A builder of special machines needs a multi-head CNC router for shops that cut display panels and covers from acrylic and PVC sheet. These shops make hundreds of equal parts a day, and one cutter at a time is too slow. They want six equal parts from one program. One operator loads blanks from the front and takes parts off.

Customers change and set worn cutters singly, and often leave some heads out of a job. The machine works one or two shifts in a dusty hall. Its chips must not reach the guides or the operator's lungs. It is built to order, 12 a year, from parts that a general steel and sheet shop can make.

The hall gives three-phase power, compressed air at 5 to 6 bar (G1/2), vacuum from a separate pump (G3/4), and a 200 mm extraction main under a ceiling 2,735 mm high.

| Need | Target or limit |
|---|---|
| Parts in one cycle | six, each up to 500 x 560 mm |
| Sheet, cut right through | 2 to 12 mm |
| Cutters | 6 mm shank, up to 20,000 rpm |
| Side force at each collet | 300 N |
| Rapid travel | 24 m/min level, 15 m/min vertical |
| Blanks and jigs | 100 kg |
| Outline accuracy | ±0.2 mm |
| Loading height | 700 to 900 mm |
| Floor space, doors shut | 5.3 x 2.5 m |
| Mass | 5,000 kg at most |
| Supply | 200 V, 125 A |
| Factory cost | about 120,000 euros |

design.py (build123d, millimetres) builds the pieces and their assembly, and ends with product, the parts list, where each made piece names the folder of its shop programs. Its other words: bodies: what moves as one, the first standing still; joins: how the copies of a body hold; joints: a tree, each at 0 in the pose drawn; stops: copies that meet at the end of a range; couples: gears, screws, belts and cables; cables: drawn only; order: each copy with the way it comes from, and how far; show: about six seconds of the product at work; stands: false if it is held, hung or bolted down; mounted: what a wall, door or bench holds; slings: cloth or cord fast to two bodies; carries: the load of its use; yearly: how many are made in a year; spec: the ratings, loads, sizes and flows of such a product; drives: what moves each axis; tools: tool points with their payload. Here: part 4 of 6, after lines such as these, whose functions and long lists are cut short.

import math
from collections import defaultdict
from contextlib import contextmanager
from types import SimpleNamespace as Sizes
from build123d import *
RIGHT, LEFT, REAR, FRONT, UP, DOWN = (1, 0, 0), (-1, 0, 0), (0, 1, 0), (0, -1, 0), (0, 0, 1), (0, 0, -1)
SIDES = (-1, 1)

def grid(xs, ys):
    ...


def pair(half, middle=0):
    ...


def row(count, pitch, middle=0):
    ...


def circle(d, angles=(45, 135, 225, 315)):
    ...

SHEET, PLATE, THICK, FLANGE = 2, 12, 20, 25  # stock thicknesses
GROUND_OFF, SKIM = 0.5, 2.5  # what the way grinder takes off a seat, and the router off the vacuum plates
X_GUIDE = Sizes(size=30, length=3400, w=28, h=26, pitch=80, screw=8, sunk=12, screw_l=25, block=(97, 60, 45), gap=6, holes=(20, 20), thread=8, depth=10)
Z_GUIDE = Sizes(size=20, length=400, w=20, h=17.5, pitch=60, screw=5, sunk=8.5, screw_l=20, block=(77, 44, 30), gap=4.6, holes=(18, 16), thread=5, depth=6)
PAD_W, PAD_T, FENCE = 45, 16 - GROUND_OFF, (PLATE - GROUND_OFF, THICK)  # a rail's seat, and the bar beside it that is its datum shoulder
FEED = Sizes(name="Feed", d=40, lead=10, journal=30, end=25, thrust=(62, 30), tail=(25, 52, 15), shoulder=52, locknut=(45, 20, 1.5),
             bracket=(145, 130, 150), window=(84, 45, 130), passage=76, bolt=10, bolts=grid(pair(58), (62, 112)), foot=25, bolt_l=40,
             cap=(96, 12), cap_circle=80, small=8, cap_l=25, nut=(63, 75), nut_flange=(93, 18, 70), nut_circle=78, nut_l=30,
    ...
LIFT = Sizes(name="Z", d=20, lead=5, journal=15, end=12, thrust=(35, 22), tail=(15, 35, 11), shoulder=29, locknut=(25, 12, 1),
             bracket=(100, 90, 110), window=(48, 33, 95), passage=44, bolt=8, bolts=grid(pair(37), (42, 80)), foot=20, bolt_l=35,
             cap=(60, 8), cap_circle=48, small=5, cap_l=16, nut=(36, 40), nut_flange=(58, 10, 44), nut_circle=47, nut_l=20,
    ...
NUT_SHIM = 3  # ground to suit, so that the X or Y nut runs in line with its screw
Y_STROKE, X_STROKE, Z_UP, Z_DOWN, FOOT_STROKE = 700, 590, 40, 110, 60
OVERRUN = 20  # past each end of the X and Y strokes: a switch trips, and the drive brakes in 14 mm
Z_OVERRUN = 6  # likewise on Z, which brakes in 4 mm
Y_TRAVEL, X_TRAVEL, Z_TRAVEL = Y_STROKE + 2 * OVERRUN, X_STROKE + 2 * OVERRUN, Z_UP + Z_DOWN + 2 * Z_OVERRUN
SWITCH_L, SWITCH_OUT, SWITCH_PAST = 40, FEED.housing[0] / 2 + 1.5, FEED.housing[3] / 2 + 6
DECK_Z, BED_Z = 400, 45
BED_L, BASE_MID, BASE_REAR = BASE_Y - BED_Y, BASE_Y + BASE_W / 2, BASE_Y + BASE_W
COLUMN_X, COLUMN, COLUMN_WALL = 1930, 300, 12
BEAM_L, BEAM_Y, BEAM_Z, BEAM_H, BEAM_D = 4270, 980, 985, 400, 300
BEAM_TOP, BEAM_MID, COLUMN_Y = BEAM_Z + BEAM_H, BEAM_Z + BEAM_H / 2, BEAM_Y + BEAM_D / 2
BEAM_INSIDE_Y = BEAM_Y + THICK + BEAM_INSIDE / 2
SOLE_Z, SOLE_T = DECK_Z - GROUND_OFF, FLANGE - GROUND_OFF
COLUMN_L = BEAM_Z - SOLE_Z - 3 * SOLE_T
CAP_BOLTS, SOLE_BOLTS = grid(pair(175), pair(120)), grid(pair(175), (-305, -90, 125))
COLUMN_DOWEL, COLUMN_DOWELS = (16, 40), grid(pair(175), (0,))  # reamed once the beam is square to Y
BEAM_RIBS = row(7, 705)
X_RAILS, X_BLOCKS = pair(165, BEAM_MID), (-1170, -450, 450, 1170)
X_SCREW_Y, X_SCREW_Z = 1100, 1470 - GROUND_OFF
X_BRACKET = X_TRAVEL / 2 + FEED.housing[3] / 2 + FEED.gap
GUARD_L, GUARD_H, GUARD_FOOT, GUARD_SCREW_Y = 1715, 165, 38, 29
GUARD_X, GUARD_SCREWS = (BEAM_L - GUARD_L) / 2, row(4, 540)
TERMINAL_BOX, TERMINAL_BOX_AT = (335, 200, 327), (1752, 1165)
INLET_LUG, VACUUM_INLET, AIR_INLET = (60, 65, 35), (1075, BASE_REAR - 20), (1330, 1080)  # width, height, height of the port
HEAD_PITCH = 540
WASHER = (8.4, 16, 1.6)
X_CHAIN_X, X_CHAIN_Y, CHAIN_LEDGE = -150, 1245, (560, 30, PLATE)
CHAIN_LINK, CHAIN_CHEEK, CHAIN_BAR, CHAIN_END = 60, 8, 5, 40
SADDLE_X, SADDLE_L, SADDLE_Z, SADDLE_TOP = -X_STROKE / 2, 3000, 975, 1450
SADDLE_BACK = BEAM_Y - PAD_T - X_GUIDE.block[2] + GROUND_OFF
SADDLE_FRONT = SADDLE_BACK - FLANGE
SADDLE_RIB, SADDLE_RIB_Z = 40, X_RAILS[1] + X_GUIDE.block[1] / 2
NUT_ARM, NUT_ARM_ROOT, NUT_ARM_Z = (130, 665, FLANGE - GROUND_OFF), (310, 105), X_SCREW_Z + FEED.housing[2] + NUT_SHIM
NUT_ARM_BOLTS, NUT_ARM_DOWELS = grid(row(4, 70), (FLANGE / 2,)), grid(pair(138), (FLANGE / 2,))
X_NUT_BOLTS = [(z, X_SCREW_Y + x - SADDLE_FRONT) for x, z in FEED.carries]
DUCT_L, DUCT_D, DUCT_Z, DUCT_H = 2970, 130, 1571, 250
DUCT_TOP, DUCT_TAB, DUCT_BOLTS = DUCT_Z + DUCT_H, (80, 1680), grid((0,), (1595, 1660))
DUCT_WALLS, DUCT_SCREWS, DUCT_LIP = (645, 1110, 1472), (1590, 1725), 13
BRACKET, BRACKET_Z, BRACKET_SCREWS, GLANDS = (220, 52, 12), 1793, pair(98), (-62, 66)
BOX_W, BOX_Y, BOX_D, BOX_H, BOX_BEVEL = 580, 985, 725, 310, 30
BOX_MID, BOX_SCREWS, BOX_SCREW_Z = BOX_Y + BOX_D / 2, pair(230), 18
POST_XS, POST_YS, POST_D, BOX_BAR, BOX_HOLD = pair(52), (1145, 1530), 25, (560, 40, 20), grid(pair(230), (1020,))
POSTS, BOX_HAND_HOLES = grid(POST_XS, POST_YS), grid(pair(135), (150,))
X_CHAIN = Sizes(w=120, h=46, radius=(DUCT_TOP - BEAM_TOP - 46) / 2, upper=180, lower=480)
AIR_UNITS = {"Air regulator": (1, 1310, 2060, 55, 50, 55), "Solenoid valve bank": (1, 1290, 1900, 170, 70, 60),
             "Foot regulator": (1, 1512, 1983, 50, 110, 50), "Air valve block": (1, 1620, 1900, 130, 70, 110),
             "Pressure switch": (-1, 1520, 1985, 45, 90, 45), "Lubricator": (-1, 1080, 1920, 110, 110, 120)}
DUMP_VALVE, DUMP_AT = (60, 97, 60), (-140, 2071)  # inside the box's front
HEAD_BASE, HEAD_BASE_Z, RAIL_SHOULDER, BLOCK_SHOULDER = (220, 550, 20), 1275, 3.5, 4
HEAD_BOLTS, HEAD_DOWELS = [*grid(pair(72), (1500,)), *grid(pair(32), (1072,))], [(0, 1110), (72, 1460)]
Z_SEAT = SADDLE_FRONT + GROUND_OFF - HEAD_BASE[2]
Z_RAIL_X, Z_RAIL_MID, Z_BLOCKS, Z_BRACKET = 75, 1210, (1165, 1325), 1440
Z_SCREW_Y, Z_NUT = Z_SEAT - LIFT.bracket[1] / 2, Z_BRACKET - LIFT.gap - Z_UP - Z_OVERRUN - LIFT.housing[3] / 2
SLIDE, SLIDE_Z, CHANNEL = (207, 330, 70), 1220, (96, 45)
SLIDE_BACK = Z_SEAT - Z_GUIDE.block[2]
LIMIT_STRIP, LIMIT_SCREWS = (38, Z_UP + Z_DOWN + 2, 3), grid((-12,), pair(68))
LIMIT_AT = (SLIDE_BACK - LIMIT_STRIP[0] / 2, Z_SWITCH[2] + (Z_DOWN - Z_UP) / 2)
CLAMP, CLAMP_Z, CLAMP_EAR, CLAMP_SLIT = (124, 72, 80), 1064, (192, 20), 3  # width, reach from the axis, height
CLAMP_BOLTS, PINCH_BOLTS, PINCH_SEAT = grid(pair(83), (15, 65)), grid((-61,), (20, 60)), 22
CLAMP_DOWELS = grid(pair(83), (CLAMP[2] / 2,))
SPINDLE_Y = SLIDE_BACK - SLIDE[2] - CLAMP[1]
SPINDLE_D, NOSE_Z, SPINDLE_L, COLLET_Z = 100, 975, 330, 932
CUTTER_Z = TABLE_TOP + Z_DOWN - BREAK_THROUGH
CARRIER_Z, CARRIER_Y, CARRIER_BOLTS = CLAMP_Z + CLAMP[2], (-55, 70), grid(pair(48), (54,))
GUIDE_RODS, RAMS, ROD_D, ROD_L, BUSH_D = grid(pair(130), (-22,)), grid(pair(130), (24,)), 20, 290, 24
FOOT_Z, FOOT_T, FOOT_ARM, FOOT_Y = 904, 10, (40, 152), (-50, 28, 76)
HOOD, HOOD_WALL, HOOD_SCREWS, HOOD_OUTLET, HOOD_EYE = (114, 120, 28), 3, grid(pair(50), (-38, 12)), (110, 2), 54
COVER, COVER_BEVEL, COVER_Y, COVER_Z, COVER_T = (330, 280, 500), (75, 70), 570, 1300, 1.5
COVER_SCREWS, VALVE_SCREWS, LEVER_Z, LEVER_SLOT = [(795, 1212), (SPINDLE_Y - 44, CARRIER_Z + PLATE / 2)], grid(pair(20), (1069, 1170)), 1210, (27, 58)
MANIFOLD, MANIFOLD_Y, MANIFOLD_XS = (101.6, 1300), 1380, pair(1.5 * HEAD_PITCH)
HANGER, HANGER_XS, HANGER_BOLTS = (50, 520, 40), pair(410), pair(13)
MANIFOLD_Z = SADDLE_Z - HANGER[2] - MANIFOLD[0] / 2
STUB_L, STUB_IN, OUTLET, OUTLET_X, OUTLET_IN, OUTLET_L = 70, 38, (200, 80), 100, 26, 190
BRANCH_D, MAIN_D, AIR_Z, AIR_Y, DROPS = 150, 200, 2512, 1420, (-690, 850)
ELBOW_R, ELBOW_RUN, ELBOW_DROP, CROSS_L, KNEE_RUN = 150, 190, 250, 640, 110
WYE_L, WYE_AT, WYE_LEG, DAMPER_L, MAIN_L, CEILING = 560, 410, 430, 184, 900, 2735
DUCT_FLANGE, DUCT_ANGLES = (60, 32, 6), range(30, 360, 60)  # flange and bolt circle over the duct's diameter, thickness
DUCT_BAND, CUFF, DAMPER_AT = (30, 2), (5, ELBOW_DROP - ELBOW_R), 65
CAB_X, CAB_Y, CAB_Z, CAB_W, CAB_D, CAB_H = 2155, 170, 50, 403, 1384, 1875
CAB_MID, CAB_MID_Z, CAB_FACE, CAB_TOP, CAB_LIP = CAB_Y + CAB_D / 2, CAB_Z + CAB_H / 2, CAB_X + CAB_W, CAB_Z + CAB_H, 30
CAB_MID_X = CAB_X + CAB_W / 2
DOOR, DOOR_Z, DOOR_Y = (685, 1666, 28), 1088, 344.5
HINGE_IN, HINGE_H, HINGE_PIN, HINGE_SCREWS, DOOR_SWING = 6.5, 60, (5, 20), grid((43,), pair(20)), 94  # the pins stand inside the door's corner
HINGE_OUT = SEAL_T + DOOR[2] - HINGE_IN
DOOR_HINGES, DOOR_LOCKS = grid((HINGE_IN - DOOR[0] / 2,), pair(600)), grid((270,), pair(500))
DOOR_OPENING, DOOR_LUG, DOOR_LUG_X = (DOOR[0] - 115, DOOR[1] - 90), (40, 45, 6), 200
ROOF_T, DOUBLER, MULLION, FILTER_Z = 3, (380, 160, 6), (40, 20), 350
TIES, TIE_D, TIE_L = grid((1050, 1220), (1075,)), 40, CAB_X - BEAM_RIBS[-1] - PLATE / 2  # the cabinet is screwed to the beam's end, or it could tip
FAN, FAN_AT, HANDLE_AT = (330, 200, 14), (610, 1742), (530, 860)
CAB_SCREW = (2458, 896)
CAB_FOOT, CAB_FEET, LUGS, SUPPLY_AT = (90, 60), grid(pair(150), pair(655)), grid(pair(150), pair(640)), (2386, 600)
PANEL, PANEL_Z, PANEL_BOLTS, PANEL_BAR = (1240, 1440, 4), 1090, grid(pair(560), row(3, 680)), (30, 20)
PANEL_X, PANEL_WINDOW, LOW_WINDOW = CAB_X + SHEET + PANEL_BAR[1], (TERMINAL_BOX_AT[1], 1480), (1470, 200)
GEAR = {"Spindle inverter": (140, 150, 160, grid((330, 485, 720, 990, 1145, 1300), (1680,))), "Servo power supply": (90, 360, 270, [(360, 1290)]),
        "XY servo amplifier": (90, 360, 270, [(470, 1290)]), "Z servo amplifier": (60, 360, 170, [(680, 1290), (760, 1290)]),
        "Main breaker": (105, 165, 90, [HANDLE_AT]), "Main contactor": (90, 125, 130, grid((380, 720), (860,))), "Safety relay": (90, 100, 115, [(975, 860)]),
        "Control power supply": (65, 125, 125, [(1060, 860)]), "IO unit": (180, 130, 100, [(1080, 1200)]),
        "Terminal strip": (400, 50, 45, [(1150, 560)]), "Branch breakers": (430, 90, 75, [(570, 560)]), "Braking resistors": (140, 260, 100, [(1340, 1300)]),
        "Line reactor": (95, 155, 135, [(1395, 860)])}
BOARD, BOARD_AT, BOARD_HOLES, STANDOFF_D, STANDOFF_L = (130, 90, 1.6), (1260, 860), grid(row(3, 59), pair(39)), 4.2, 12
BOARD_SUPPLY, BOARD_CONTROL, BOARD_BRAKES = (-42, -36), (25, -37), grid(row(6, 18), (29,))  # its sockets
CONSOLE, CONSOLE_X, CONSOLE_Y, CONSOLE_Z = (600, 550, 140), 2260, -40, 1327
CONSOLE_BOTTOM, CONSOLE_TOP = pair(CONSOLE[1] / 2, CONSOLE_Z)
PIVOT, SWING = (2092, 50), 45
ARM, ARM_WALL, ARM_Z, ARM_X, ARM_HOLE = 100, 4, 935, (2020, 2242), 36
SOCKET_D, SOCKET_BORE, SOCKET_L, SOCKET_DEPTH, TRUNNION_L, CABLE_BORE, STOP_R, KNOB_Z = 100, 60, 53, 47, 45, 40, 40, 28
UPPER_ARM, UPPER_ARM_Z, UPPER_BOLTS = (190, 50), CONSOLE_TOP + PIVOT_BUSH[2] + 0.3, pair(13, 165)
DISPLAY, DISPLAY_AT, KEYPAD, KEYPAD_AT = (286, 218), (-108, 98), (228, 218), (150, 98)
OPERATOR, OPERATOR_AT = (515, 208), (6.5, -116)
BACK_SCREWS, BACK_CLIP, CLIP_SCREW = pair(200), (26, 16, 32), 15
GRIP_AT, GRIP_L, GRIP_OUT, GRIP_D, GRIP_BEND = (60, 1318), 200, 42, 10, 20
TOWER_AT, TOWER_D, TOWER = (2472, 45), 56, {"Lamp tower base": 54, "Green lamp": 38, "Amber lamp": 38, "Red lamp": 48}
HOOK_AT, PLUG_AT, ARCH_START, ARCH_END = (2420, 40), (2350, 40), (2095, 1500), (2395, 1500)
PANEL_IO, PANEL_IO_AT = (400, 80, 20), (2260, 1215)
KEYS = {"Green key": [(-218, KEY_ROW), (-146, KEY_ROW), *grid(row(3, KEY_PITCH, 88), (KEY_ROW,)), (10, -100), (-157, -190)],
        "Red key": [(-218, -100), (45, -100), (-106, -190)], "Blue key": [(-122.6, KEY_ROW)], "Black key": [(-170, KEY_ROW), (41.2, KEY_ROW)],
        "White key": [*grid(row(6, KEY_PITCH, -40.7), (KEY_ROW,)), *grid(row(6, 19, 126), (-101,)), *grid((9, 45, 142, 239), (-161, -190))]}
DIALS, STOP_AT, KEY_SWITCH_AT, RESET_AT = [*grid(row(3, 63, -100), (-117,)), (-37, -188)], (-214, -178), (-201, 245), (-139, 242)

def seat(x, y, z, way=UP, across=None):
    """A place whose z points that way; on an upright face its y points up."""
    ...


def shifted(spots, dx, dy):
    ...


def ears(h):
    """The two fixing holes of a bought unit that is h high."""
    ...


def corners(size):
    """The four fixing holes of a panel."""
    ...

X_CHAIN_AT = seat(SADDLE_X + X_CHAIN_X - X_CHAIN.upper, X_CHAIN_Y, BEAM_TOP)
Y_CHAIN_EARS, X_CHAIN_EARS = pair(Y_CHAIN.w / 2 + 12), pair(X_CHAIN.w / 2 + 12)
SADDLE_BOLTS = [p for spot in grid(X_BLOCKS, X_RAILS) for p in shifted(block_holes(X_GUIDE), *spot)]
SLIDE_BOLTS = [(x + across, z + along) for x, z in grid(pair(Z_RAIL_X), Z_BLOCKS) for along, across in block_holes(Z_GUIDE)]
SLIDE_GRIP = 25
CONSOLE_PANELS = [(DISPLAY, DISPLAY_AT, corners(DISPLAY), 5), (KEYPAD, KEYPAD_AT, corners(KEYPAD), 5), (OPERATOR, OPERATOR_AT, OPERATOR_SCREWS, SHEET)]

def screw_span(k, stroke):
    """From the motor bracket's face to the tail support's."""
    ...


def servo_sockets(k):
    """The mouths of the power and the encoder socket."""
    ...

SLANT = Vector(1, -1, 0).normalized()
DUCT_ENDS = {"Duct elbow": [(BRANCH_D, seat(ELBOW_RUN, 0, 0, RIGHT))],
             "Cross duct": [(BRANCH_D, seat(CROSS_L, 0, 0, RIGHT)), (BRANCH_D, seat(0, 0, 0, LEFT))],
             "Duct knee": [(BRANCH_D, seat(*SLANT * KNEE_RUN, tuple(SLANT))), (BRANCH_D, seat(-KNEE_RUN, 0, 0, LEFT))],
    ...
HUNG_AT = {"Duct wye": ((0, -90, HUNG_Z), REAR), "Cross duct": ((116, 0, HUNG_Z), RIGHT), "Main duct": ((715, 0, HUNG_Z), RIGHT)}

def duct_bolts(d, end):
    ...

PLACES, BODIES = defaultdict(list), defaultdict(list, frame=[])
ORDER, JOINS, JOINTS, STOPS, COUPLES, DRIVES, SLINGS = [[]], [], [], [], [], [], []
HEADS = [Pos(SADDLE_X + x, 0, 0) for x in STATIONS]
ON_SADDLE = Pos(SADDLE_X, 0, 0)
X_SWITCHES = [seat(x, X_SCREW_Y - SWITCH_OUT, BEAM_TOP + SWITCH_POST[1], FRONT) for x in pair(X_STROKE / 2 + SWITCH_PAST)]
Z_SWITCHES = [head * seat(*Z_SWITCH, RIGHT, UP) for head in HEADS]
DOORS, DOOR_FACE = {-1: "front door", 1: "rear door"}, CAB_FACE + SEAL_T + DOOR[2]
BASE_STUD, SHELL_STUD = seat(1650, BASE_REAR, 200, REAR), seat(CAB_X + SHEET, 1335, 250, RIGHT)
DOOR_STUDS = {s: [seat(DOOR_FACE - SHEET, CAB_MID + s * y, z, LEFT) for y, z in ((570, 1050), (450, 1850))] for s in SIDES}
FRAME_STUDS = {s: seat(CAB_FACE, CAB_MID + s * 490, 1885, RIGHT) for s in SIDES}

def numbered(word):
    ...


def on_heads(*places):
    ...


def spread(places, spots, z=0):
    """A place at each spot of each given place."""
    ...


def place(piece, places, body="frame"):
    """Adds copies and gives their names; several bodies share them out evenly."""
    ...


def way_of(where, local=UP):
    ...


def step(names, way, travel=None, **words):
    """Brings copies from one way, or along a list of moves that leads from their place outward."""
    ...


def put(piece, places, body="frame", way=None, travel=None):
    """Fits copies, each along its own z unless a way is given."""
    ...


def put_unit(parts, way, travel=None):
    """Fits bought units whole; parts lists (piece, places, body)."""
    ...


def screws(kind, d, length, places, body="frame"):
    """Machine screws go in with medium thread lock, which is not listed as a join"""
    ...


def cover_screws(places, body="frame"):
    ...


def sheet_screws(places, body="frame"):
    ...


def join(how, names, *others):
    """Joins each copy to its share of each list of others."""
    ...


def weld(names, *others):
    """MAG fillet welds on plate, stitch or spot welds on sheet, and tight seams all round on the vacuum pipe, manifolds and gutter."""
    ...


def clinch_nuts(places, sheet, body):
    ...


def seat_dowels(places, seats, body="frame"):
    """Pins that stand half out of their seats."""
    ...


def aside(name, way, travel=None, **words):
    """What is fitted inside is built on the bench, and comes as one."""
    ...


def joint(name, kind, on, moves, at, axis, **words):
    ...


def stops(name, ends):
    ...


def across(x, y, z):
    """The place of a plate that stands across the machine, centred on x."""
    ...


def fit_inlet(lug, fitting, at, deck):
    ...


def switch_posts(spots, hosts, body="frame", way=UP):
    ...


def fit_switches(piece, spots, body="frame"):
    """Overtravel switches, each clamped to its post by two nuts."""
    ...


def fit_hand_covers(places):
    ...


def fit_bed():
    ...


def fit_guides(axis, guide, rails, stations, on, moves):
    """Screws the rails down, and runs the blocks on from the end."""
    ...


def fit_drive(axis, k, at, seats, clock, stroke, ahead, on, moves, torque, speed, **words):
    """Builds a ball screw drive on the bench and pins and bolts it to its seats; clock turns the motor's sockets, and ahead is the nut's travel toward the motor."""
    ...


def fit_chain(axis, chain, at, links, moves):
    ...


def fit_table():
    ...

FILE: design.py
def fit_bridge():
    columns = [seat(x, COLUMN_Y, SOLE_Z) for x in pair(COLUMN_X)]
    for word, at in zip(("left", "right"), columns):
        with aside(f"{word} column", UP):
            sole = put("Column sole", [at])
            tube = weld(put("Column", [at * Pos(0, 0, SOLE_T)]), sole)
            weld(put("Column gusset", [at * seat(x + PLATE / 2, -COLUMN / 2, SOLE_T, LEFT) for x in pair(118)], way=FRONT), sole, tube)
            weld(put("Column cap", [at * Pos(0, 0, SOLE_T + COLUMN_L)]), tube)
    screws("Hex bolt", 20, 45, spread(columns, SOLE_BOLTS, SOLE_T))
    join("press", put("Column dowel", spread(columns, COLUMN_DOWELS, SOLE_T - COLUMN_DOWEL[1]), travel=50), ["Base deck-1"])
    with aside("beam", UP):
        front = put("Beam front", [seat(0, BEAM_Y + THICK, BEAM_MID, FRONT)])
        bottom = weld(put("Beam bottom", [seat(0, BEAM_INSIDE_Y, BEAM_Z)], way=REAR), front)
        ribs = weld(put("Beam rib", [across(x, BEAM_INSIDE_Y, BEAM_MID) for x in BEAM_RIBS], way=REAR), front, bottom)
        weld(put("Cabinet tie", [seat(CAB_X - TIE_L, y, z, RIGHT) for y, z in TIES]), ribs[-1:])
        top = weld(put("Beam top", [seat(0, BEAM_INSIDE_Y, BEAM_TOP - PLATE)]), front, ribs)
        back = weld(put("Beam back", [seat(0, BEAM_Y + BEAM_D - PLATE, BEAM_MID, REAR)]), top, bottom)
        ledge = seat(X_CHAIN_AT.position.X + X_CHAIN.lower / 2, BEAM_Y + BEAM_D + CHAIN_LEDGE[1] / 2, BEAM_TOP - CHAIN_LEDGE[2])
        weld(put("Chain ledge", [ledge], way=REAR), back)
        seats = weld(put("Beam seat", spread(columns, [(0, 0)], BEAM_Z - SOLE_T - SOLE_Z), way=DOWN), bottom, front)
        for piece in ("X rail pad", "X rail fence"):
            weld(put(piece, [seat(0, BEAM_Y, z, FRONT) for z in X_RAILS]), front)
        weld(put("Motor pad", [seat(X_BRACKET, X_SCREW_Y, X_SCREW_Z - FEED.bracket[1] / 2, UP, FRONT)]), top)
        weld(put("X support pad", [seat(X_BRACKET - screw_span(FEED, X_TRAVEL) - FEED.support[2] / 2, X_SCREW_Y, BEAM_TOP, UP, FRONT)]), top)
        fit_inlet("Inlet lug", "Air fitting", seat(*AIR_INLET, BEAM_TOP + INLET_LUG[2], LEFT), top)
        switch_posts(X_SWITCHES, top)
    fit_switches("Overtravel switch", X_SWITCHES)
    caps = [seat(x, COLUMN_Y, BEAM_Z - 2 * SOLE_T, DOWN) for x in pair(COLUMN_X)]
    screws("Hex bolt", 20, 45, spread(caps, CAP_BOLTS))
    join("press", put("Column dowel", spread(caps, COLUMN_DOWELS, -COLUMN_DOWEL[1]), travel=80), seats)
    fit_guides("X", X_GUIDE, [seat(0, BEAM_Y - PAD_T, z, FRONT) for z in X_RAILS], [SADDLE_X + x for x in X_BLOCKS], "frame", "saddle")
    fit_drive("X", FEED, seat(X_BRACKET, X_SCREW_Y, X_SCREW_Z, RIGHT), ["Motor pad-2", "X support pad-1"], 90, X_TRAVEL, X_STROKE + OVERRUN, "frame", "saddle", (11, 27), 400)
    put("Screw guard", [seat(x, BEAM_Y, BEAM_TOP, REAR) for x in pair(GUARD_X)], way=UP)
    cover_screws([seat(x + s * GUARD_X, BEAM_Y + GUARD_SCREW_Y, BEAM_TOP + SHEET) for s in SIDES for x in GUARD_SCREWS])
    box = [seat(*TERMINAL_BOX_AT, BEAM_TOP)]
    case = put("Terminal box", box)
    join("snap", put("Window grommet", [seat(TERMINAL_BOX_AT[0] + s * TERMINAL_BOX[0] / 2, *PANEL_WINDOW, (s, 0, 0)) for s in SIDES]), case)
    cover_screws(spread(box, grid(pair(TERMINAL_BOX[0] / 2 + 8), (-70,)), 3))

def fit_saddle():
    body, face, arm = "saddle", [seat(SADDLE_X, SADDLE_FRONT, 0, FRONT)], seat(SADDLE_X, SADDLE_FRONT, NUT_ARM_Z)
    with aside("saddle", FRONT):
        plate = put("Saddle", [seat(SADDLE_X, SADDLE_BACK, SADDLE_Z, FRONT)], body)
        weld(put("Saddle rib", [seat(SADDLE_X, SADDLE_BACK, SADDLE_RIB_Z, REAR)], body), plate)
        switch_posts(Z_SWITCHES, plate, body, FRONT)
        join("press", put("Head dowel", on_heads(*(seat(x, SADDLE_FRONT + GROUND_OFF + 15, z, FRONT) for x, z in HEAD_DOWELS)), body), plate)
        join("press", put("Long dowel", spread([arm], NUT_ARM_DOWELS, -22), body), plate)
    # Class 10.9 screws at 31 N m, on 300 HV washers and masked seats; without its washer a screw bottoms in the block
    put("Washer M8", spread(face, SADDLE_BOLTS), body, travel=35)
    screws("Cap screw", 8, 35, spread(face, SADDLE_BOLTS, WASHER[2]), body)
    # This shim is measured, and ground to its height and taper, with 25 kg on the rear posts in place of the valve box
    put("Nut shim", [seat(SADDLE_X, X_SCREW_Y, NUT_ARM_Z - NUT_SHIM, UP, REAR)], body)
    with aside("nut arm", UP):
        put("Nut arm", [arm], body)
        put("Box post", spread([ON_SADDLE], POSTS, NUT_ARM_Z + NUT_ARM[2]), body)
        screws("Cap screw", 10, 40, [ON_SADDLE * seat(x, y, NUT_ARM_Z, DOWN) for x, y in POSTS], body)
    screws("Cap screw", 10, 40, spread([arm], NUT_ARM_BOLTS, NUT_ARM[2]), body)
    screws("Cap screw", 10, 45, spread([arm], X_NUT_BOLTS, NUT_ARM[2]), body)
    for word, x in zip(("left", "right"), MANIFOLD_XS):
        at = seat(SADDLE_X + x, MANIFOLD_Y, MANIFOLD_Z)
        with aside(f"{word} manifold", REAR, 700):
            tube = put("Dust manifold", [at], body)
            weld(put("Manifold stub", [at * seat(dx, -STUB_IN, 0, FRONT) for dx in row(3, HEAD_PITCH)], body), tube)
            weld(put("Outlet reducer", [at * Pos(OUTLET_X, 0, OUTLET_IN)], body), tube)
            weld(put("Manifold hanger", [seat(SADDLE_X + x + dx, SADDLE_FRONT, SADDLE_Z - HANGER[2]) for dx in HANGER_XS], body), tube)
            join("press", put("Manifold cap", [at * seat(s * MANIFOLD[1] / 2, 0, 0, (s, 0, 0)) for s in SIDES], body), tube)
        under = [seat(SADDLE_X + x + dx, SADDLE_FRONT + FLANGE / 2, SADDLE_Z - HANGER[2], DOWN) for dx in HANGER_XS]
        screws("Cap screw", 10, 60, spread(under, grid(HANGER_BOLTS, (0,))), body)


def fit_cable_duct():
    body, middle = "saddle", (SADDLE_BACK + DUCT_D / 2, DUCT_Z + DUCT_H / 2)
    with aside("cable duct", UP):
        duct = put("Cable duct", [seat(SADDLE_X, SADDLE_BACK, DUCT_Z, REAR)], body)
        clinch_nuts(spread(on_heads(seat(0, SADDLE_BACK + SHEET, 0, REAR)), [*DUCT_BOLTS, *grid(BRACKET_SCREWS, (BRACKET_Z,))]), duct, body)
        for piece, xs in (("Cable duct frame", DUCT_WALLS[:2]), ("Cable duct end", DUCT_WALLS[2:])):
            put(piece, [seat(SADDLE_X + s * (x + DUCT_LIP), *middle, (-s, 0, 0)) for s in SIDES for x in xs], body, UP)
        sheet_screws([seat(SADDLE_X + s * x, SADDLE_BACK, z, FRONT) for s in SIDES for x, z in grid(DUCT_WALLS, DUCT_SCREWS)], body)
        brackets = on_heads(seat(0, SADDLE_BACK, BRACKET_Z, FRONT))
        put("Conduit bracket", brackets, body)
        screws("Cap screw", 5, 16, spread(brackets, grid(BRACKET_SCREWS, (0,)), BRACKET[2]), body)
        put("Spindle conduit gland", spread(brackets, [(GLANDS[0], 0)], BRACKET[2]), body)
        put("Servo conduit gland", spread(brackets, [(GLANDS[1], 0)], BRACKET[2]), body)
    screws("Cap screw", 5, 30, spread(on_heads(seat(0, SADDLE_FRONT, 0, FRONT)), DUCT_BOLTS), body)
    put("Cable duct lid", [seat(SADDLE_X, SADDLE_BACK, DUCT_TOP, DOWN, LEFT)], body, UP)
    sheet_screws([seat(SADDLE_X + s * x, middle[0], DUCT_TOP) for s in SIDES for x in DUCT_WALLS], body)
    fit_hand_covers(on_heads(seat(0, SADDLE_BACK + DUCT_D, middle[1], REAR)))
    fit_chain("X", X_CHAIN, X_CHAIN_AT, "frame", body)
    with aside("valve box floor", UP):
        floor = put("Valve box floor", [seat(SADDLE_X, BOX_MID, DUCT_TOP)], body)
        weld(put("Box bar", [seat(SADDLE_X, y, DUCT_TOP + SHEET) for y in POST_YS], body), floor)
    screws("Cap screw", 6, 35, spread([ON_SADDLE], POSTS, DUCT_TOP + SHEET + BOX_BAR[2]), body)
    sheet_screws(spread([ON_SADDLE], BOX_HOLD, DUCT_TOP + SHEET), body)
    sheet_screws([seat(SADDLE_X + X_CHAIN_X - CHAIN_END / 2, X_CHAIN_Y + y, DUCT_TOP - CHAIN_BAR, DOWN) for y in X_CHAIN_EARS], body)
    with aside("valve box", UP):
        shell = put("Valve box", [seat(SADDLE_X, BOX_MID, DUCT_TOP + BOX_H, DOWN, LEFT)], body)
        weld(put("Valve box left", [seat(SADDLE_X - BOX_W / 2, BOX_MID, DUCT_TOP, RIGHT)], body, LEFT), shell)
        weld(put("Valve box right", [seat(SADDLE_X + BOX_W / 2 - SHEET, BOX_MID, DUCT_TOP, RIGHT)], body), shell)
        for piece, (s, y, z, _, h, _) in AIR_UNITS.items():
            at = [seat(SADDLE_X + s * BOX_W / 2, y, z, (s, 0, 0))]
            put(piece, at, body)
            sheet_screws(spread(at, ears(h), 3), body)
        dump = seat(SADDLE_X + DUMP_AT[0], BOX_Y + SHEET, DUMP_AT[1], REAR, UP)
        put("Air dump valve", [dump], body, travel=100)
        screws("Button screw", 5, 12, spread([dump * Rot(180, 0, 0)], ears(DUMP_VALVE[1]), SHEET), body)
        put("Nut M5", spread([dump], ears(DUMP_VALVE[1]), 3), body, travel=100)
    sheet_screws([seat(SADDLE_X + x, BOX_MID + s * BOX_D / 2, DUCT_TOP + BOX_SCREW_Z, (0, s, 0)) for s in SIDES for x in BOX_SCREWS], body)
    fit_hand_covers([seat(SADDLE_X + x, BOX_Y + BOX_D, DUCT_TOP + z, REAR) for x, z in BOX_HAND_HOLES])


def fit_heads():
    slides, feet, rotors = numbered("slide"), numbered("foot"), numbered("rotor")

    def axis_at(z, way=UP):
        return on_heads(seat(0, SPINDLE_Y, z, way))

    def facing(y):
        return on_heads(seat(0, y, 0, FRONT))

    bases = put("Head base", on_heads(seat(0, Z_SEAT + HEAD_BASE[2], HEAD_BASE_Z, FRONT)), "saddle")
    screws("Cap screw", 10, 40, spread(facing(Z_SEAT), HEAD_BOLTS), "saddle")
    rails = on_heads(*(seat(x, Z_SEAT, Z_RAIL_MID, FRONT, DOWN) for x in pair(Z_RAIL_X)))
    fit_guides("Z", Z_GUIDE, rails, [Z_RAIL_MID - z for z in Z_BLOCKS], "saddle", slides)
    fit_cable_duct()
    for k, at in enumerate(on_heads(seat(0, Z_SCREW_Y, Z_BRACKET, UP, LEFT))):
        fit_drive(f"Z{k + 1}", LIFT, at, [bases[k]], 180, Z_TRAVEL, Z_UP + Z_OVERRUN, "saddle", slides[k], (2, 7), 250, after={f"P{k + 1}": FOOT_STROKE})
    fit_switches("Z limit switch", Z_SWITCHES, "saddle")
    for slide, head in zip(slides, HEADS):
        with aside(slide, FRONT):
            plate, strip = put("Z slide", [head * seat(0, SLIDE_BACK, SLIDE_Z, FRONT)], slide), [head * seat(SLIDE[0] / 2, *LIMIT_AT, RIGHT)]
            seat_dowels(spread([head * seat(0, SLIDE_BACK - SLIDE[2], CLAMP_Z, FRONT)], CLAMP_DOWELS), plate, slide)
            put("Limit strip", strip, slide)
            cover_screws(spread(strip, LIMIT_SCREWS, LIMIT_STRIP[2]), slide)
    screws("Cap screw", 5, 30, spread(facing(SLIDE_BACK - SLIDE_GRIP), SLIDE_BOLTS), slides)
    screws("Cap screw", 6, 35, spread(facing(SLIDE_BACK - SLIDE[2]), shifted(LIFT.carries, 0, Z_NUT)), slides)
    clamps = put("Spindle clamp", axis_at(CLAMP_Z), slides, FRONT)
    screws("Cap screw", 8, 35, spread(facing(SLIDE_BACK - SLIDE[2] - CLAMP_EAR[1]), shifted(CLAMP_BOLTS, 0, CLAMP_Z)), slides)
    put("Rod carrier", axis_at(CARRIER_Z), slides, FRONT)
    tops = axis_at(CARRIER_Z + PLATE)
    screws("Cap screw", 8, 25, spread(tops, CARRIER_BOLTS), slides)
    cases, shafts = put_unit([("Spindle motor", axis_at(NOSE_Z), slides), ("Spindle shaft", axis_at(NOSE_Z), rotors)], UP)
    join("clamp", clamps, cases)
    put("Cap screw M8x40", on_heads(*(seat(PINCH_SEAT, SPINDLE_Y + y, CLAMP_Z + z, RIGHT) for y, z in PINCH_BOLTS)), slides, travel=150)
    join("press", put("Rod bush", spread(tops, GUIDE_RODS), slides), [f"Rod carrier-{k + 1}" for k in range(len(HEADS))])
    inward = [top * seat(x, y, 0, UP, (-x, 0, 0)) for top in tops for x, y in RAMS]
    rams, pistons = put_unit([("Air cylinder", inward, slides), ("Piston rod", spread(axis_at(FOOT_Z + FOOT_T), RAMS), feet)], UP)
    heels = spread(axis_at(FOOT_Z + FOOT_T), GUIDE_RODS)
    rods = put("Guide rod", heels, feet)
    join("clamp", put("Rod collar", heels, feet, DOWN, 30), rods)
    for k, at in enumerate(axis_at(FOOT_Z)):
        with aside(feet[k], FRONT):
            put("Pressure foot", [at], feet[k])
            hood = put("Dust hood", [at], feet[k], DOWN)
            join("glue", put("Hood brush", [at * Pos(0, 0, -HOOD[2])], feet[k], DOWN), hood)
            put("Hood screw", spread([at], HOOD_SCREWS, FOOT_T), feet[k])
    screws("Cap screw", 8, 25, on_heads(*(seat(x, SPINDLE_Y + y, FOOT_Z, DOWN) for x, y in GUIDE_RODS)), feet)
    screws("Cap screw", 6, 20, on_heads(*(seat(x, SPINDLE_Y + y, FOOT_Z, DOWN) for x, y in RAMS)), feet)
    collets = put("Collet", axis_at(COLLET_Z), rotors, DOWN, 100)
    put("Collet nut", axis_at(COLLET_Z), rotors, DOWN, 100)
    join("clamp", collets, put("Cutter", axis_at(CUTTER_Z), rotors, DOWN, 100))
    put("Cover spacer", on_heads(*(seat(s * SLIDE[0] / 2, *COVER_SCREWS[0], (s, 0, 0)) for s in SIDES)), slides, travel=30)
    for k, head in enumerate(HEADS):
        with aside(f"cover {k + 1}", FRONT):
            put("Head cover", [head * seat(0, COVER_Y, COVER_Z, REAR)], slides[k])
            put("Lever valve", [head * seat(0, COVER_Y + COVER_T, LEVER_Z, FRONT)], slides[k], REAR)
            cover_screws(spread([head * seat(0, COVER_Y, 0, FRONT)], VALVE_SCREWS), slides[k])
        cover_screws([head * seat(s * COVER[0] / 2, y, z, (s, 0, 0)) for s in SIDES for y, z in COVER_SCREWS], slides[k])
        nose = (head * Pos(0, SPINDLE_Y, NOSE_Z)).position
        joint(f"S{k + 1}", "hinge", slides[k], rotors[k], nose, DOWN)
        joint(f"P{k + 1}", "slide", slides[k], feet[k], nose, UP, range=[0, FOOT_STROKE])
        DRIVES.append({"joint": f"S{k + 1}", "by": [cases[k], shafts[k]], "rated": 1.7, "peak": 2.5, "speed": 120000})
        DRIVES.append({"joint": f"P{k + 1}", "by": [rams[2 * k], pistons[2 * k]], "rated": 410, "peak": 490, "speed": 200})


def on_face(x, spots):
    return spread([seat(x, CAB_MID, CAB_MID_Z, RIGHT)], spots)


def fit_cabinet():
    with aside("cabinet", RIGHT):
        shell = put("Cabinet shell", on_face(CAB_X, [(0, 0)]))
        weld(put("Arm doubler", [seat(CAB_MID_X, CAB_Y + SHEET, z, REAR) for z in (ARM_Z, UPPER_ARM_Z + THICK / 2)]), shell)
        floor = weld(put("Cabinet floor", [seat(CAB_MID_X, CAB_MID, CAB_Z)], way=DOWN), shell)
        roof = weld(put("Cabinet roof", [seat(CAB_MID_X, CAB_MID, CAB_TOP, DOWN)], way=UP), shell)
        weld(put("Cabinet foot", spread([seat(CAB_MID_X, CAB_MID, CAB_Z / 2)], CAB_FEET), way=DOWN), floor)
        weld(put("Lifting lug", [seat(CAB_MID_X + x - 3, CAB_MID + y, CAB_TOP, RIGHT) for x, y in LUGS], way=UP), roof)
        weld(put("Panel bar", [seat(PANEL_X - PANEL_BAR[1] / 2, CAB_MID + y, PANEL_Z, RIGHT) for y, _ in PANEL_BOLTS[::3]], travel=450), shell)
        weld(put("Weld stud", [SHELL_STUD], travel=450), shell)
        root = weld(put("Console arm root", [seat(ARM_X[1], PIVOT[1], ARM_Z, DOWN, FRONT)], way=FRONT), shell)
        arm = weld(put("Console arm", [seat(ARM_X[1], PIVOT[1], ARM_Z)], way=LEFT), root)
        weld(put("Console arm cap", [seat(ARM_X[0], PIVOT[1], ARM_Z, LEFT)]), arm)
        socket = weld(put("Swivel socket", [seat(*PIVOT, ARM_Z + ARM / 2)]), arm)
        with aside("door frame", RIGHT):
            frame = put("Door frame", on_face(CAB_FACE - SHEET, [(0, 0)]))
            weld(put("Mullion", [seat(CAB_FACE - SHEET - MULLION[1] / 2, CAB_MID, CAB_Z + CAB_LIP, UP, REAR)], way=LEFT), frame)
            weld(put("Weld stud", list(FRAME_STUDS.values())), frame)
        weld(frame, shell, floor, roof)
        join("snap", put("Arm grommet", [seat(*PIVOT, ARM_Z + s * ARM / 2, (0, 0, s)) for s in SIDES]), arm)
        join("snap", put("Cable grommet", [seat(ARCH_END[0], CAB_Y, ARCH_END[1], FRONT)]), shell)
        join("snap", put("Window grommet", [seat(CAB_X, *spot, LEFT) for spot in (PANEL_WINDOW, LOW_WINDOW)]), shell)
        panel, slant = [seat(PANEL_X, CAB_MID, PANEL_Z, RIGHT)], {"at": [PANEL_X, CAB_MID + PANEL[0] / 2, PANEL_Z], "axis": list(UP), "angle": 20}
        with aside("mounting plate", way_of(Rot(0, 0, slant["angle"]), FRONT), CAB_D, turn=slant):  # slantwise through the front doorway
            plate = put("Mounting plate", panel)
            board = [seat(PANEL_X, *BOARD_AT, RIGHT)]
            join("press", put("Board standoff", spread(board, BOARD_HOLES), way=LEFT), plate)
        screws("Button screw", 6, 12, spread(panel, PANEL_BOLTS, PANEL[2]))
        for piece, (_, h, _, spots) in GEAR.items():
            units = [seat(PANEL_X + PANEL[2], y, z, RIGHT) for y, z in spots]
            put(piece, units, travel=450)
            cover_screws(spread(units, ears(h), 3))
        put("Brake board", spread(board, [(0, 0)], STANDOFF_L), travel=450)
        screws("Cap screw", 3, 8, spread(board, BOARD_HOLES, STANDOFF_L + BOARD[2]))
        put("Supply gland", [seat(*SUPPLY_AT, CAB_TOP)])
        put("Supply gland nut", [seat(*SUPPLY_AT, CAB_TOP - ROOF_T, DOWN)], travel=30)
        inlet = [seat(CAB_MID_X, CAB_Y + CAB_D, FILTER_Z, REAR)]
        put("Inlet filter", inlet)
        sheet_screws([*spread(inlet, corners(FAN), 3), seat(CAB_SCREW[0], CAB_Y, CAB_SCREW[1], FRONT)])
    ties = [seat(CAB_X + SHEET, 0, 0, RIGHT)]
    put("Washer M8", spread(ties, TIES), travel=450)
    screws("Cap screw", 8, 16, spread(ties, TIES, WASHER[2]))
    join("press", put("Stop pin", [seat(PIVOT[0] + STOP_R, PIVOT[1], ARM_Z + ARM / 2 + SOCKET_L - 10)]), socket)
    fit_console()
    seal = join("glue", put("Door seal", on_face(CAB_FACE, [(0, DOOR_Z - CAB_MID_Z)])), frame)
    for side in reversed(SIDES):
        fit_door(side, seal)


def fit_door(s, seal):
    def on_door(x, spots):
        return [seat(x, CAB_MID + s * (DOOR_Y - along), DOOR_Z + z, RIGHT, (0, -s, 0)) for along, z in spots]

    body, seats, locks = DOORS[s], on_door(CAB_FACE, DOOR_HINGES), on_door(DOOR_FACE, DOOR_LOCKS)
    pins, cams = [seat(CAB_FACE + HINGE_OUT, at.position.Y, at.position.Z + HINGE_H / 2) for at in seats], [f"{body} lock {k}" for k in (1, 2)]
    hinges = put("Door hinge", seats)
    sheet_screws(spread(seats, HINGE_SCREWS, 3))

    def fit_locks(way):
        fitted = put_unit([("Door lock", locks, body), ("Door lock cam", locks, cams)], way, 60)
        put("Door lock bezel", locks, body)
        return fitted

    # The rear door is hung ajar, swung shut under its lug, and gets its locks through the front doorway; the front door comes shut
    swing = {"turn": {"at": list(pins[0].position), "axis": list(UP), "angle": 15}} if s > 0 else {}
    with aside(body, [[0, 0, HINGE_PIN[1] + 1], [0, 20 * s, 0], [300, 0, 0]], **swing):
        door = put(body.capitalize(), [seat(DOOR_FACE, CAB_MID + s * DOOR_Y, DOOR_Z, LEFT, (0, s, 0))], body, RIGHT)
        weld(put("Door pin", pins, body, LEFT), door)
        weld(put("Weld stud", DOOR_STUDS[s], body), door)
        if s > 0:
            lug = seat(DOOR_FACE - SHEET, CAB_MID + DOOR_Y + DOOR_LUG_X, DOOR_Z + DOOR_OPENING[1] / 2 - DOOR_LUG[2] - 3, UP, REAR)
            weld(put("Door lug", [lug], body, LEFT), door)
        else:
            units = fit_locks(LEFT)
    if s > 0:
        units = fit_locks([[-80, 0, 0], [0, -250, 0], [400, 0, 0]])
    for name, at, unit in zip(cams, locks, zip(*units)):
        joint(name, "hinge", body, name, at.position, (s, 0, 0), range=[0, 90], holds_by=list(unit))
    joint(body, "hinge", "frame", body, pins[0].position, (0, 0, s), range=[0, DOOR_SWING], after=dict.fromkeys(cams, 90))  # the breaker's shaft keeps the shut front door down
    stops(body, {0: [*door, *seal], DOOR_SWING: [*door, hinges[0]]})
    if s < 0:
        for piece, spot, fixings in (("Filter fan", FAN_AT, corners(FAN)), ("Breaker handle", HANDLE_AT, ears(120))):
            at = [seat(DOOR_FACE, *spot, RIGHT)]
            put(piece, at, body)
            sheet_screws(spread(at, fixings, 3), body)


def on_console(spots, out=0):
    return spread([seat(CONSOLE_X, CONSOLE_Y, CONSOLE_Z, FRONT)], spots, out)


def fit_console():
    body, right, rear = "console", CONSOLE_X + CONSOLE[0] / 2, CONSOLE_Y + CONSOLE[2]
    with aside("console", UP):
        case = put("Console case", [seat(CONSOLE_X, CONSOLE_Y, CONSOLE_Z, REAR)], body)
        clinch_nuts([seat(*HOOK_AT, CONSOLE_BOTTOM + SHEET)], case, body)
        trunnion = put("Swivel trunnion", [seat(*PIVOT, ARM_Z + ARM / 2 + SOCKET_L)], body, DOWN)
        screws("Button screw", 6, 12, spread([seat(*PIVOT, CONSOLE_BOTTOM + SHEET)], circle(2 * STOP_R, (130, 230, 320))), body)
        put("Console handle", [seat(right, *GRIP_AT, RIGHT)], body)
        cover_screws([seat(right - SHEET, GRIP_AT[0], z, LEFT) for z in pair(GRIP_L / 2, GRIP_AT[1])], body)
        put_unit([("Display unit", on_console([DISPLAY_AT]), body), ("Screen", on_console([DISPLAY_AT]), body)], FRONT)
        put_unit([("Keypad unit", on_console([KEYPAD_AT]), body), ("Key mat", on_console([KEYPAD_AT]), body)], FRONT)
        panel = put("Operator panel", on_console([OPERATOR_AT]), body)
        for _, spot, fixings, t in CONSOLE_PANELS:
            put("Panel screw", on_console(shifted(fixings, *spot), t), body)
        for piece, spots in (*KEYS.items(), ("Rotary switch", DIALS), ("Emergency stop button", [STOP_AT])):
            join("snap", put(piece, on_console(spots, SHEET), body), panel)
        for piece, at in (("Key switch", on_console([KEY_SWITCH_AT])), ("Reset button", on_console([RESET_AT])), ("Pendant socket", [seat(*PLUG_AT, CONSOLE_BOTTOM, DOWN)])):
            join("snap", put(piece, at, body), case)
        heights = list(TOWER.values())
        tiers = put_unit([(piece, [seat(*TOWER_AT, CONSOLE_TOP + sum(heights[:k]))], body) for k, piece in enumerate(TOWER)], UP)
        join("snap", tiers[0], case)
        with aside("console back", REAR):
            back = put("Console back", [seat(CONSOLE_X, rear, CONSOLE_Z, FRONT)], body)
            clinch_nuts(spread([seat(PANEL_IO_AT[0], rear, PANEL_IO_AT[1], REAR)], ears(PANEL_IO[1])), back, body)
            join("snap", put("Cable grommet", [seat(ARCH_START[0], rear, ARCH_START[1], REAR)], body), back)
            module = [seat(PANEL_IO_AT[0], rear - SHEET, PANEL_IO_AT[1], FRONT)]
            put("Panel IO module", module, body)
            cover_screws(spread(module, ears(PANEL_IO[1]), 3), body)
        put("Back clip", [seat(right + SHEET, rear - 11 + CLIP_SCREW, CONSOLE_Z + z, LEFT, REAR) for z in BACK_SCREWS], body, RIGHT)
        sheet_screws([seat(x, rear - 11, CONSOLE_Z + z, way) for x, way in ((right - CONSOLE[0], LEFT), (right + SHEET, RIGHT)) for z in BACK_SCREWS], body)
        join("glue", put("Console corner pad", on_console([(283, 190)]), body), case)
    put("Pivot bush", [seat(*PIVOT, CONSOLE_TOP + 0.15)])
    with aside("upper arm", UP):
        arm = put("Upper arm", [seat(*PIVOT, UPPER_ARM_Z)])
        join("press", put("Long dowel", [seat(*PIVOT, UPPER_ARM_Z + THICK - 45)]), arm)
    screws("Cap screw", 8, 25, [seat(PIVOT[0] + x, CAB_Y + SHEET + DOUBLER[2], UPPER_ARM_Z + THICK / 2, REAR) for x in UPPER_BOLTS])
    knob = put("Clamp knob", [seat(PIVOT[0] - (SOCKET_BORE - 0.1) / 2, PIVOT[1], ARM_Z + ARM / 2 + KNOB_Z, LEFT)], travel=60)
    hook = put("Pendant hook", [seat(*HOOK_AT, CONSOLE_BOTTOM)], body, DOWN)
    # The pendant's eye only hangs on the open hook, and lifts off
    pendant = join("linked", place("Pendant", [seat(HOOK_AT[0], HOOK_AT[1] - 1, CONSOLE_BOTTOM - 45.5, FRONT)], body), hook)
    step(pendant, [[0, 0, 10], [0, -200, 0]])
    joint("console swivel", "hinge", "frame", body, (*PIVOT, CONSOLE_BOTTOM), DOWN, range=[0, SWING], holds_by=[*knob, *trunnion])
    stops("console swivel", {end: [*trunnion, "Stop pin-1"] for end in (0, SWING)})


def copies(piece, shape):
    return [where * shape for where in PLACES[piece]]


def fit_ducts():
    left, right = DROPS
    fork, knee = AIR_Y - ELBOW_RUN - WYE_AT, Vector(left + ELBOW_RUN + CROSS_L + KNEE_RUN, AIR_Y, AIR_Z)
    run = [("Duct wye", seat(right, fork, AIR_Z)), ("Slant duct", seat(*knee + SLANT * KNEE_RUN, UP, tuple(SLANT))), ("Duct knee", seat(*knee)),
           ("Cross duct", seat(left + ELBOW_RUN, AIR_Y, AIR_Z)), ("Duct elbow", seat(left, AIR_Y, AIR_Z)), ("Duct elbow", seat(right, AIR_Y, AIR_Z, UP, FRONT)),
           ("Duct damper", seat(right, fork + WYE_AT - WYE_L, AIR_Z, UP, FRONT)), ("Main duct", seat(right, fork + WYE_AT - WYE_L - DAMPER_L, AIR_Z, UP, FRONT))]
    for piece, at in run:
        lever = [("Damper lever", [at * seat(DAMPER_AT, MAIN_D / 2 + 3, 0, REAR)], "frame")] if piece == "Duct damper" else []
        put_unit([(piece, [at], "frame"), *lever], UP)
    for piece, at in run[:-1]:
        for bolt in duct_bolts(*DUCT_ENDS[piece][0]):
            screws("Cap screw", 8, 16, [at * bolt * seat(0, 0, -DUCT_FLANGE[2], DOWN)])
    join("press", put("Hose cuff", [seat(x, AIR_Y, AIR_Z - ELBOW_DROP) for x in DROPS], way=DOWN, travel=CUFF[1] + 1), ["Duct elbow-1", "Duct elbow-2"])
    put("Ceiling hanger", [at * Pos(HUNG_AT[piece][0]) for piece, at in run if piece in HUNG_AT])


fit_bed()
fit_table()
fit_bridge()
fit_saddle()
fit_heads()
fit_cabinet()
fit_ducts()

# ---- Cables, tubes and hoses
# The ties that grip them at each window and bracket, the wiring channels and the hose clips are left out

CABLES, BEND = [], 3.6  # bend radius, in diameters
RUBBER, POWER, SIGNAL, EARTH, TUBE, HOSE = "black rubber", "#d87820 plastic", "#70747a plastic", "#78a030 plastic", "#3070c0 plastic", "#b8bcbc plastic"


def stop(body, point, way=None):
    return [body, *([round(v, 3) + 0.0 for v in Vector(p)] for p in (point, way) if p is not None)]


def laid(body, d, *corners):
    """A run that is tied to one body: straight from corner to corner, with rounded bends."""
    points = [Vector(p) for p in corners]
    ways = [(b - a).normalized() for a, b in zip(points, points[1:])]
    run = [stop(body, points[0], ways[0])]
    for corner, m, n in zip(points[1:], ways, ways[1:]):
        half, r = math.radians(m.get_angle(n)) / 2, BEND * d
        reach = max(r * math.tan(half), d)
        crown = [stop(body, corner + (n - m).normalized() * r * (1 / math.cos(half) - 1), (m + n).normalized())] if half > 0.4 else []
        run += [stop(body, corner - m * reach, m), *crown, stop(body, corner + n * reach, n)]
    return [*run, stop(body, points[-1], ways[-1])]


def cable(d, finish, *runs):
    CABLES.append({"d": d, "finish": finish, "through": [point for run in runs for point in run]})


def lead(d, finish, *corners, body="frame"):
    cable(d, finish, laid(body, d, *corners))


def servo_plug(servo, copy, k, socket, reach):
    """Comes straight into a servo's power (0) or encoder (1) socket."""
    return [(PLACES[servo][copy] * Pos(servo_sockets(k)[socket]) * Pos(out, 0, 0)).position for out in (reach, 0)]


# Wiring channels on the mounting plate: four across, at these heights, and one upright
CHANNELS, RISER_Y, PLATE_X = (690, 1025, 1545, 1815), 855, PANEL_X + PANEL[2]


def terminal(piece, side, along, out, copy=0):
    """From a unit's top (1) or bottom (-1) to the next channel, so far out from the plate."""
    _, h, _, spots = GEAR[piece]
    y, z = spots[copy][0] + along, spots[copy][1] + side * h / 2
    return [(PLATE_X + out, y, z), (PLATE_X + out, y, min((c for c in CHANNELS if side * (c - z) > 0), key=lambda c: abs(c - z)))]


def board_terminal(spot, channel):
    y, z = shifted([spot], *BOARD_AT)[0]
    return [(PANEL_X + STANDOFF_L + BOARD[2], y, z), (PLATE_X + 50, y, z), (PLATE_X + 50, y, channel)]


def riser(start, z, lane=0):
    """Goes on from a channel, up or down to that height."""
    x, _, height = start[-1]
    return start if height == z else [*start, (x, RISER_Y + lane, height), (x, RISER_Y + lane, z)]


def jumper(d, finish, start, end, lane=0):
    lead(d, finish, *riser(start, end[-1][2], lane), *end[::-1])


def to_floor(start, d, lane):
    """Down the riser, out of the low window, and onto the floor behind the base."""
    (y, z), way = LOW_WINDOW, riser(start, LOW_WINDOW[1], lane)
    x = max(way[-1][0], PLATE_X + 70)
    return [*way, (x, y + lane, z), (CAB_X - 90, y + lane, z), (CAB_X - 260, y + lane, d / 2 + 1)]


def to_beam(start, lane, layer):
    """Out of the upper window, and through the terminal box."""
    front, y, z = PLATE_X + 320, PANEL_WINDOW[0] + lane, PANEL_WINDOW[1] + layer
    return [*start, (front, start[-1][1], start[-1][2] + 35), (front, y, z), (TERMINAL_BOX_AT[0] - TERMINAL_BOX[0] / 2 - 30, y, z)]

def wire_cabinet():
    x, y = SUPPLY_AT
    drop = [stop("frame", (x - 85, y, CEILING), DOWN), stop("frame", (x - 68, y, 2485)), stop("frame", (x - 39, y, 2236)), stop("frame", (x, y, CAB_TOP + 70), DOWN)]
    cable(56, "#c8bda8 plastic", drop)
    inlet = terminal("Main breaker", 1, 0, 50)
    cable(30, RUBBER, drop, laid("frame", 30, (x, y, CAB_TOP - 20), (x, y, 1130), (*inlet[0][:2], 1030), inlet[0]))
    earth = riser(terminal("Terminal strip", 1, 150, 30), CHANNELS[1], -20)
    cable(9, EARTH, drop, laid("frame", 9, (x, y, CAB_TOP - 20), (x, y, CHANNELS[1]), *earth[::-1]))
    for along, out in zip(row(3, 28), row(3, 20, 45)):  # one core for each phase
        jumper(13, RUBBER, terminal("Main breaker", -1, along, out), terminal("Main contactor", -1, along, out))
        jumper(13, RUBBER, terminal("Main contactor", 1, along, out + 50), terminal("Main contactor", 1, along, out + 50, 1))
        jumper(13, RUBBER, terminal("Main contactor", -1, along, out, 1), terminal("Branch breakers", 1, along, out))
        jumper(7, RUBBER, terminal("Branch breakers", 1, along / 2 - 90, out - 10), terminal("Line reactor", -1, along, out - 10))
        jumper(7, RUBBER, terminal("Line reactor", 1, along, out - 10), terminal("Servo power supply", -1, along, out - 10))
    jumper(7, RUBBER, terminal("Main breaker", -1, -42, 8), terminal("Branch breakers", 1, -200, 8))
    jumper(7, RUBBER, terminal("Branch breakers", 1, -180, 10), terminal("Control power supply", -1, -15, 10))
    jumper(7, RUBBER, terminal("Branch breakers", 1, -180, 68), terminal("Servo power supply", -1, -35, 68), -40)
    jumper(7, RUBBER, terminal("Control power supply", -1, 15, 30), terminal("Terminal strip", 1, 25, 30))
    for k, (piece, copy) in enumerate((("XY servo amplifier", 0), ("Z servo amplifier", 0), ("Z servo amplifier", 1))):
        for out in pair(4, 15 + 16 * k):
            jumper(7, RUBBER, terminal("Servo power supply", 1, 25, out), terminal(piece, 1, -22, out, copy))
        jumper(4, SIGNAL, terminal("Safety relay", 1, -35, 62 + 5 * k), terminal(piece, -1, 20, 62 + 5 * k, copy))
    for piece, out in (("Servo power supply", 106), ("IO unit", 48)):
        jumper(4, SIGNAL, terminal("Safety relay", 1, -25, out), terminal(piece, -1, 0, out))
    for copy in range(2):
        jumper(4, SIGNAL, terminal("XY servo amplifier", -1, 35, 150 + 8 * copy), terminal("Z servo amplifier", -1, 0, 150 + 8 * copy, copy))
    for k, spot in enumerate(BOARD_BRAKES):
        jumper(11, RUBBER, terminal("Branch breakers", 1, 30 * k + 35, 12 + 11 * k), terminal("Spindle inverter", 1, -40 if k < 3 else 40, 12 + 11 * k, k))
        jumper(5, SIGNAL, terminal("IO unit", -1, -70, 55 + 7 * k), terminal("Spindle inverter", -1, -50, 55 + 7 * k, k), 30)
        jumper(4, SIGNAL, terminal("Safety relay", 1, 30, 12 + 5 * k), terminal("Spindle inverter", -1, -35, 12 + 5 * k, k), 10)
        jumper(7, RUBBER, terminal("Spindle inverter", -1, -20, 45 + 8 * k, k), terminal("Braking resistors", 1, row(6, 20)[k], 45 + 8 * k))
        jumper(4, SIGNAL, board_terminal(spot, CHANNELS[1] - 6 * k), terminal("Z servo amplifier", 1, 16 * (k % 3 - 1), 95, k // 3), 42 + 5 * k)
    jumper(5, RUBBER, terminal("Terminal strip", 1, 130, 30), board_terminal(BOARD_SUPPLY, CHANNELS[0]))
    jumper(4, SIGNAL, terminal("Safety relay", -1, 10, 60), board_terminal((BOARD_CONTROL[0] - 4, BOARD_CONTROL[1]), CHANNELS[0]))
    jumper(4, SIGNAL, terminal("IO unit", -1, 70, 40), board_terminal((BOARD_CONTROL[0] + 4, BOARD_CONTROL[1]), CHANNELS[0] - 10), 20)
    jumper(5, SIGNAL, terminal("Terminal strip", 1, -130, 12), terminal("Safety relay", -1, -10, 12))
    for copy, out in enumerate((84, 104)):
        jumper(5, SIGNAL, terminal("Safety relay", 1, 0, out), terminal("Main contactor", 1, 40, out, copy))
    jumper(8, SIGNAL, terminal("Terminal strip", 1, -170, 30), terminal("IO unit", -1, -40, 30), 12)
    x, y, z = SHELL_STUD.position
    lead(6, EARTH, (PLATE_X + 12, y, 535), (PLATE_X + 12, y, z + 100), (x + 4, y, z + 40), (x + 4, y, z + 5))
    (x, y, z), way = BASE_STUD.position, to_floor(terminal("Terminal strip", 1, 165, 22), 8, -48)
    lead(8, EARTH, *way, (x, *way[-1][1:]), (x, y + 5, way[-1][2]), (x, y + 5, z - 5))


def to_door(s, d, finish, start, *corners):
    """From the terminal strip, in a slack loop beside the hinges, and on along the door."""
    (x, y, _), edge = DOOR_STUDS[s][0].position, CAB_MID + s * 595
    fixed = laid("frame", d, *start, (start[1][0], edge, CHANNELS[0]), (CAB_FACE - 110, edge, CHANNELS[0]))
    cable(d, finish, fixed, [stop("frame", (CAB_FACE - 40, y - s * 90, 820), UP)], laid(DOORS[s], d, (x - 4, corners[0][1], 980), *corners))


def wire_doors():
    for s, body in DOORS.items():
        (x, y, z), hook, anchor = [at.position for at in (*DOOR_STUDS[s], FRAME_STUDS[s])]
        to_door(s, 6, EARTH, terminal("Terminal strip", 1, 185 + 5 * s, 30), (x - 4, y, z - 5))
        loop = [stop("frame", anchor + Vector(4, 0, -5), DOWN), stop(body, (CAB_FACE + 15, (hook.Y + anchor.Y) / 2, 1720), (0, -s, 0)), stop(body, hook - Vector(4, 0, 5), UP)]
        cable(3, "steel", loop)  # the check cord is taut just before the door meets its hinges
        if s < 0:
            low = FAN_AT[1] - FAN[1] / 2
            to_door(s, 4, SIGNAL, terminal("Terminal strip", 1, -190, 38), (x - 4, y + 15, low - 20), (x - 4, FAN_AT[0], low - 20), (x - 4, FAN_AT[0], low + 24))


def wire_feeds():
    for socket, (d, finish) in enumerate(((12, POWER), (7, SIGNAL))):
        way, plug = to_floor(terminal("XY servo amplifier", -1, 20 * socket, 130 + 40 * socket), d, 30 + 15 * socket), servo_plug("Feed servo", 0, FEED, socket, 90)
        lead(d, finish, *way, (500, *way[-1][1:]), (plug[0].X, plug[0].Y, way[-1][2]), *plug)
        way = to_beam(terminal("XY servo amplifier", 1, 20 * socket, 220), 15 * socket - 30, 24)
        lead(d, finish, *way, *servo_plug("Feed servo", 1, FEED, socket, 50))
    tails = [(at * Pos(0, 0, SWITCH_L)).position for at in PLACES["Overtravel switch"]]
    for k, (x, y, z) in enumerate(tails[:2]):
        way, lane, deck = to_floor(terminal("IO unit", -1, 30, 20 + 6 * k), 4, 18 + 5 * k), x + 17 + 5 * k, DECK_Z + 3
        lead(4, SIGNAL, *way, (lane, *way[-1][1:]), (lane, BASE_REAR + 60, deck), (lane, y + 30, deck), (lane, y, z), (x, y, z))
    for k, (x, y, z) in enumerate(tails[2:]):
        lane, deck, inward = X_SCREW_Y + SWITCH_OUT + 5.5 - 4 * k, BEAM_TOP + 3, x - math.copysign(45, x)
        way = to_beam(terminal("IO unit", 1, -60 - 8 * k, 80), -45, -12 - 5 * k)
        lead(4, SIGNAL, *way, (1100, lane, deck), (inward, lane, deck), (inward, y + 5, deck), (inward, y - 16, z), (x, y - 16, z), (x, y, z))


def through_chain(chain, at, across, out):
    """From the fixed end round the bend, so far across and so far outside the middle of the links."""
    r, middle = chain.radius + out, chain.h / 2 + chain.radius
    turns = [at * Pos(0, across, middle) * Rot(0, angle, 0) * Pos(0, 0, -r) for angle in range(0, 181, 45)]
    return [stop("frame", turn.position, way_of(turn, LEFT)) for turn in turns]
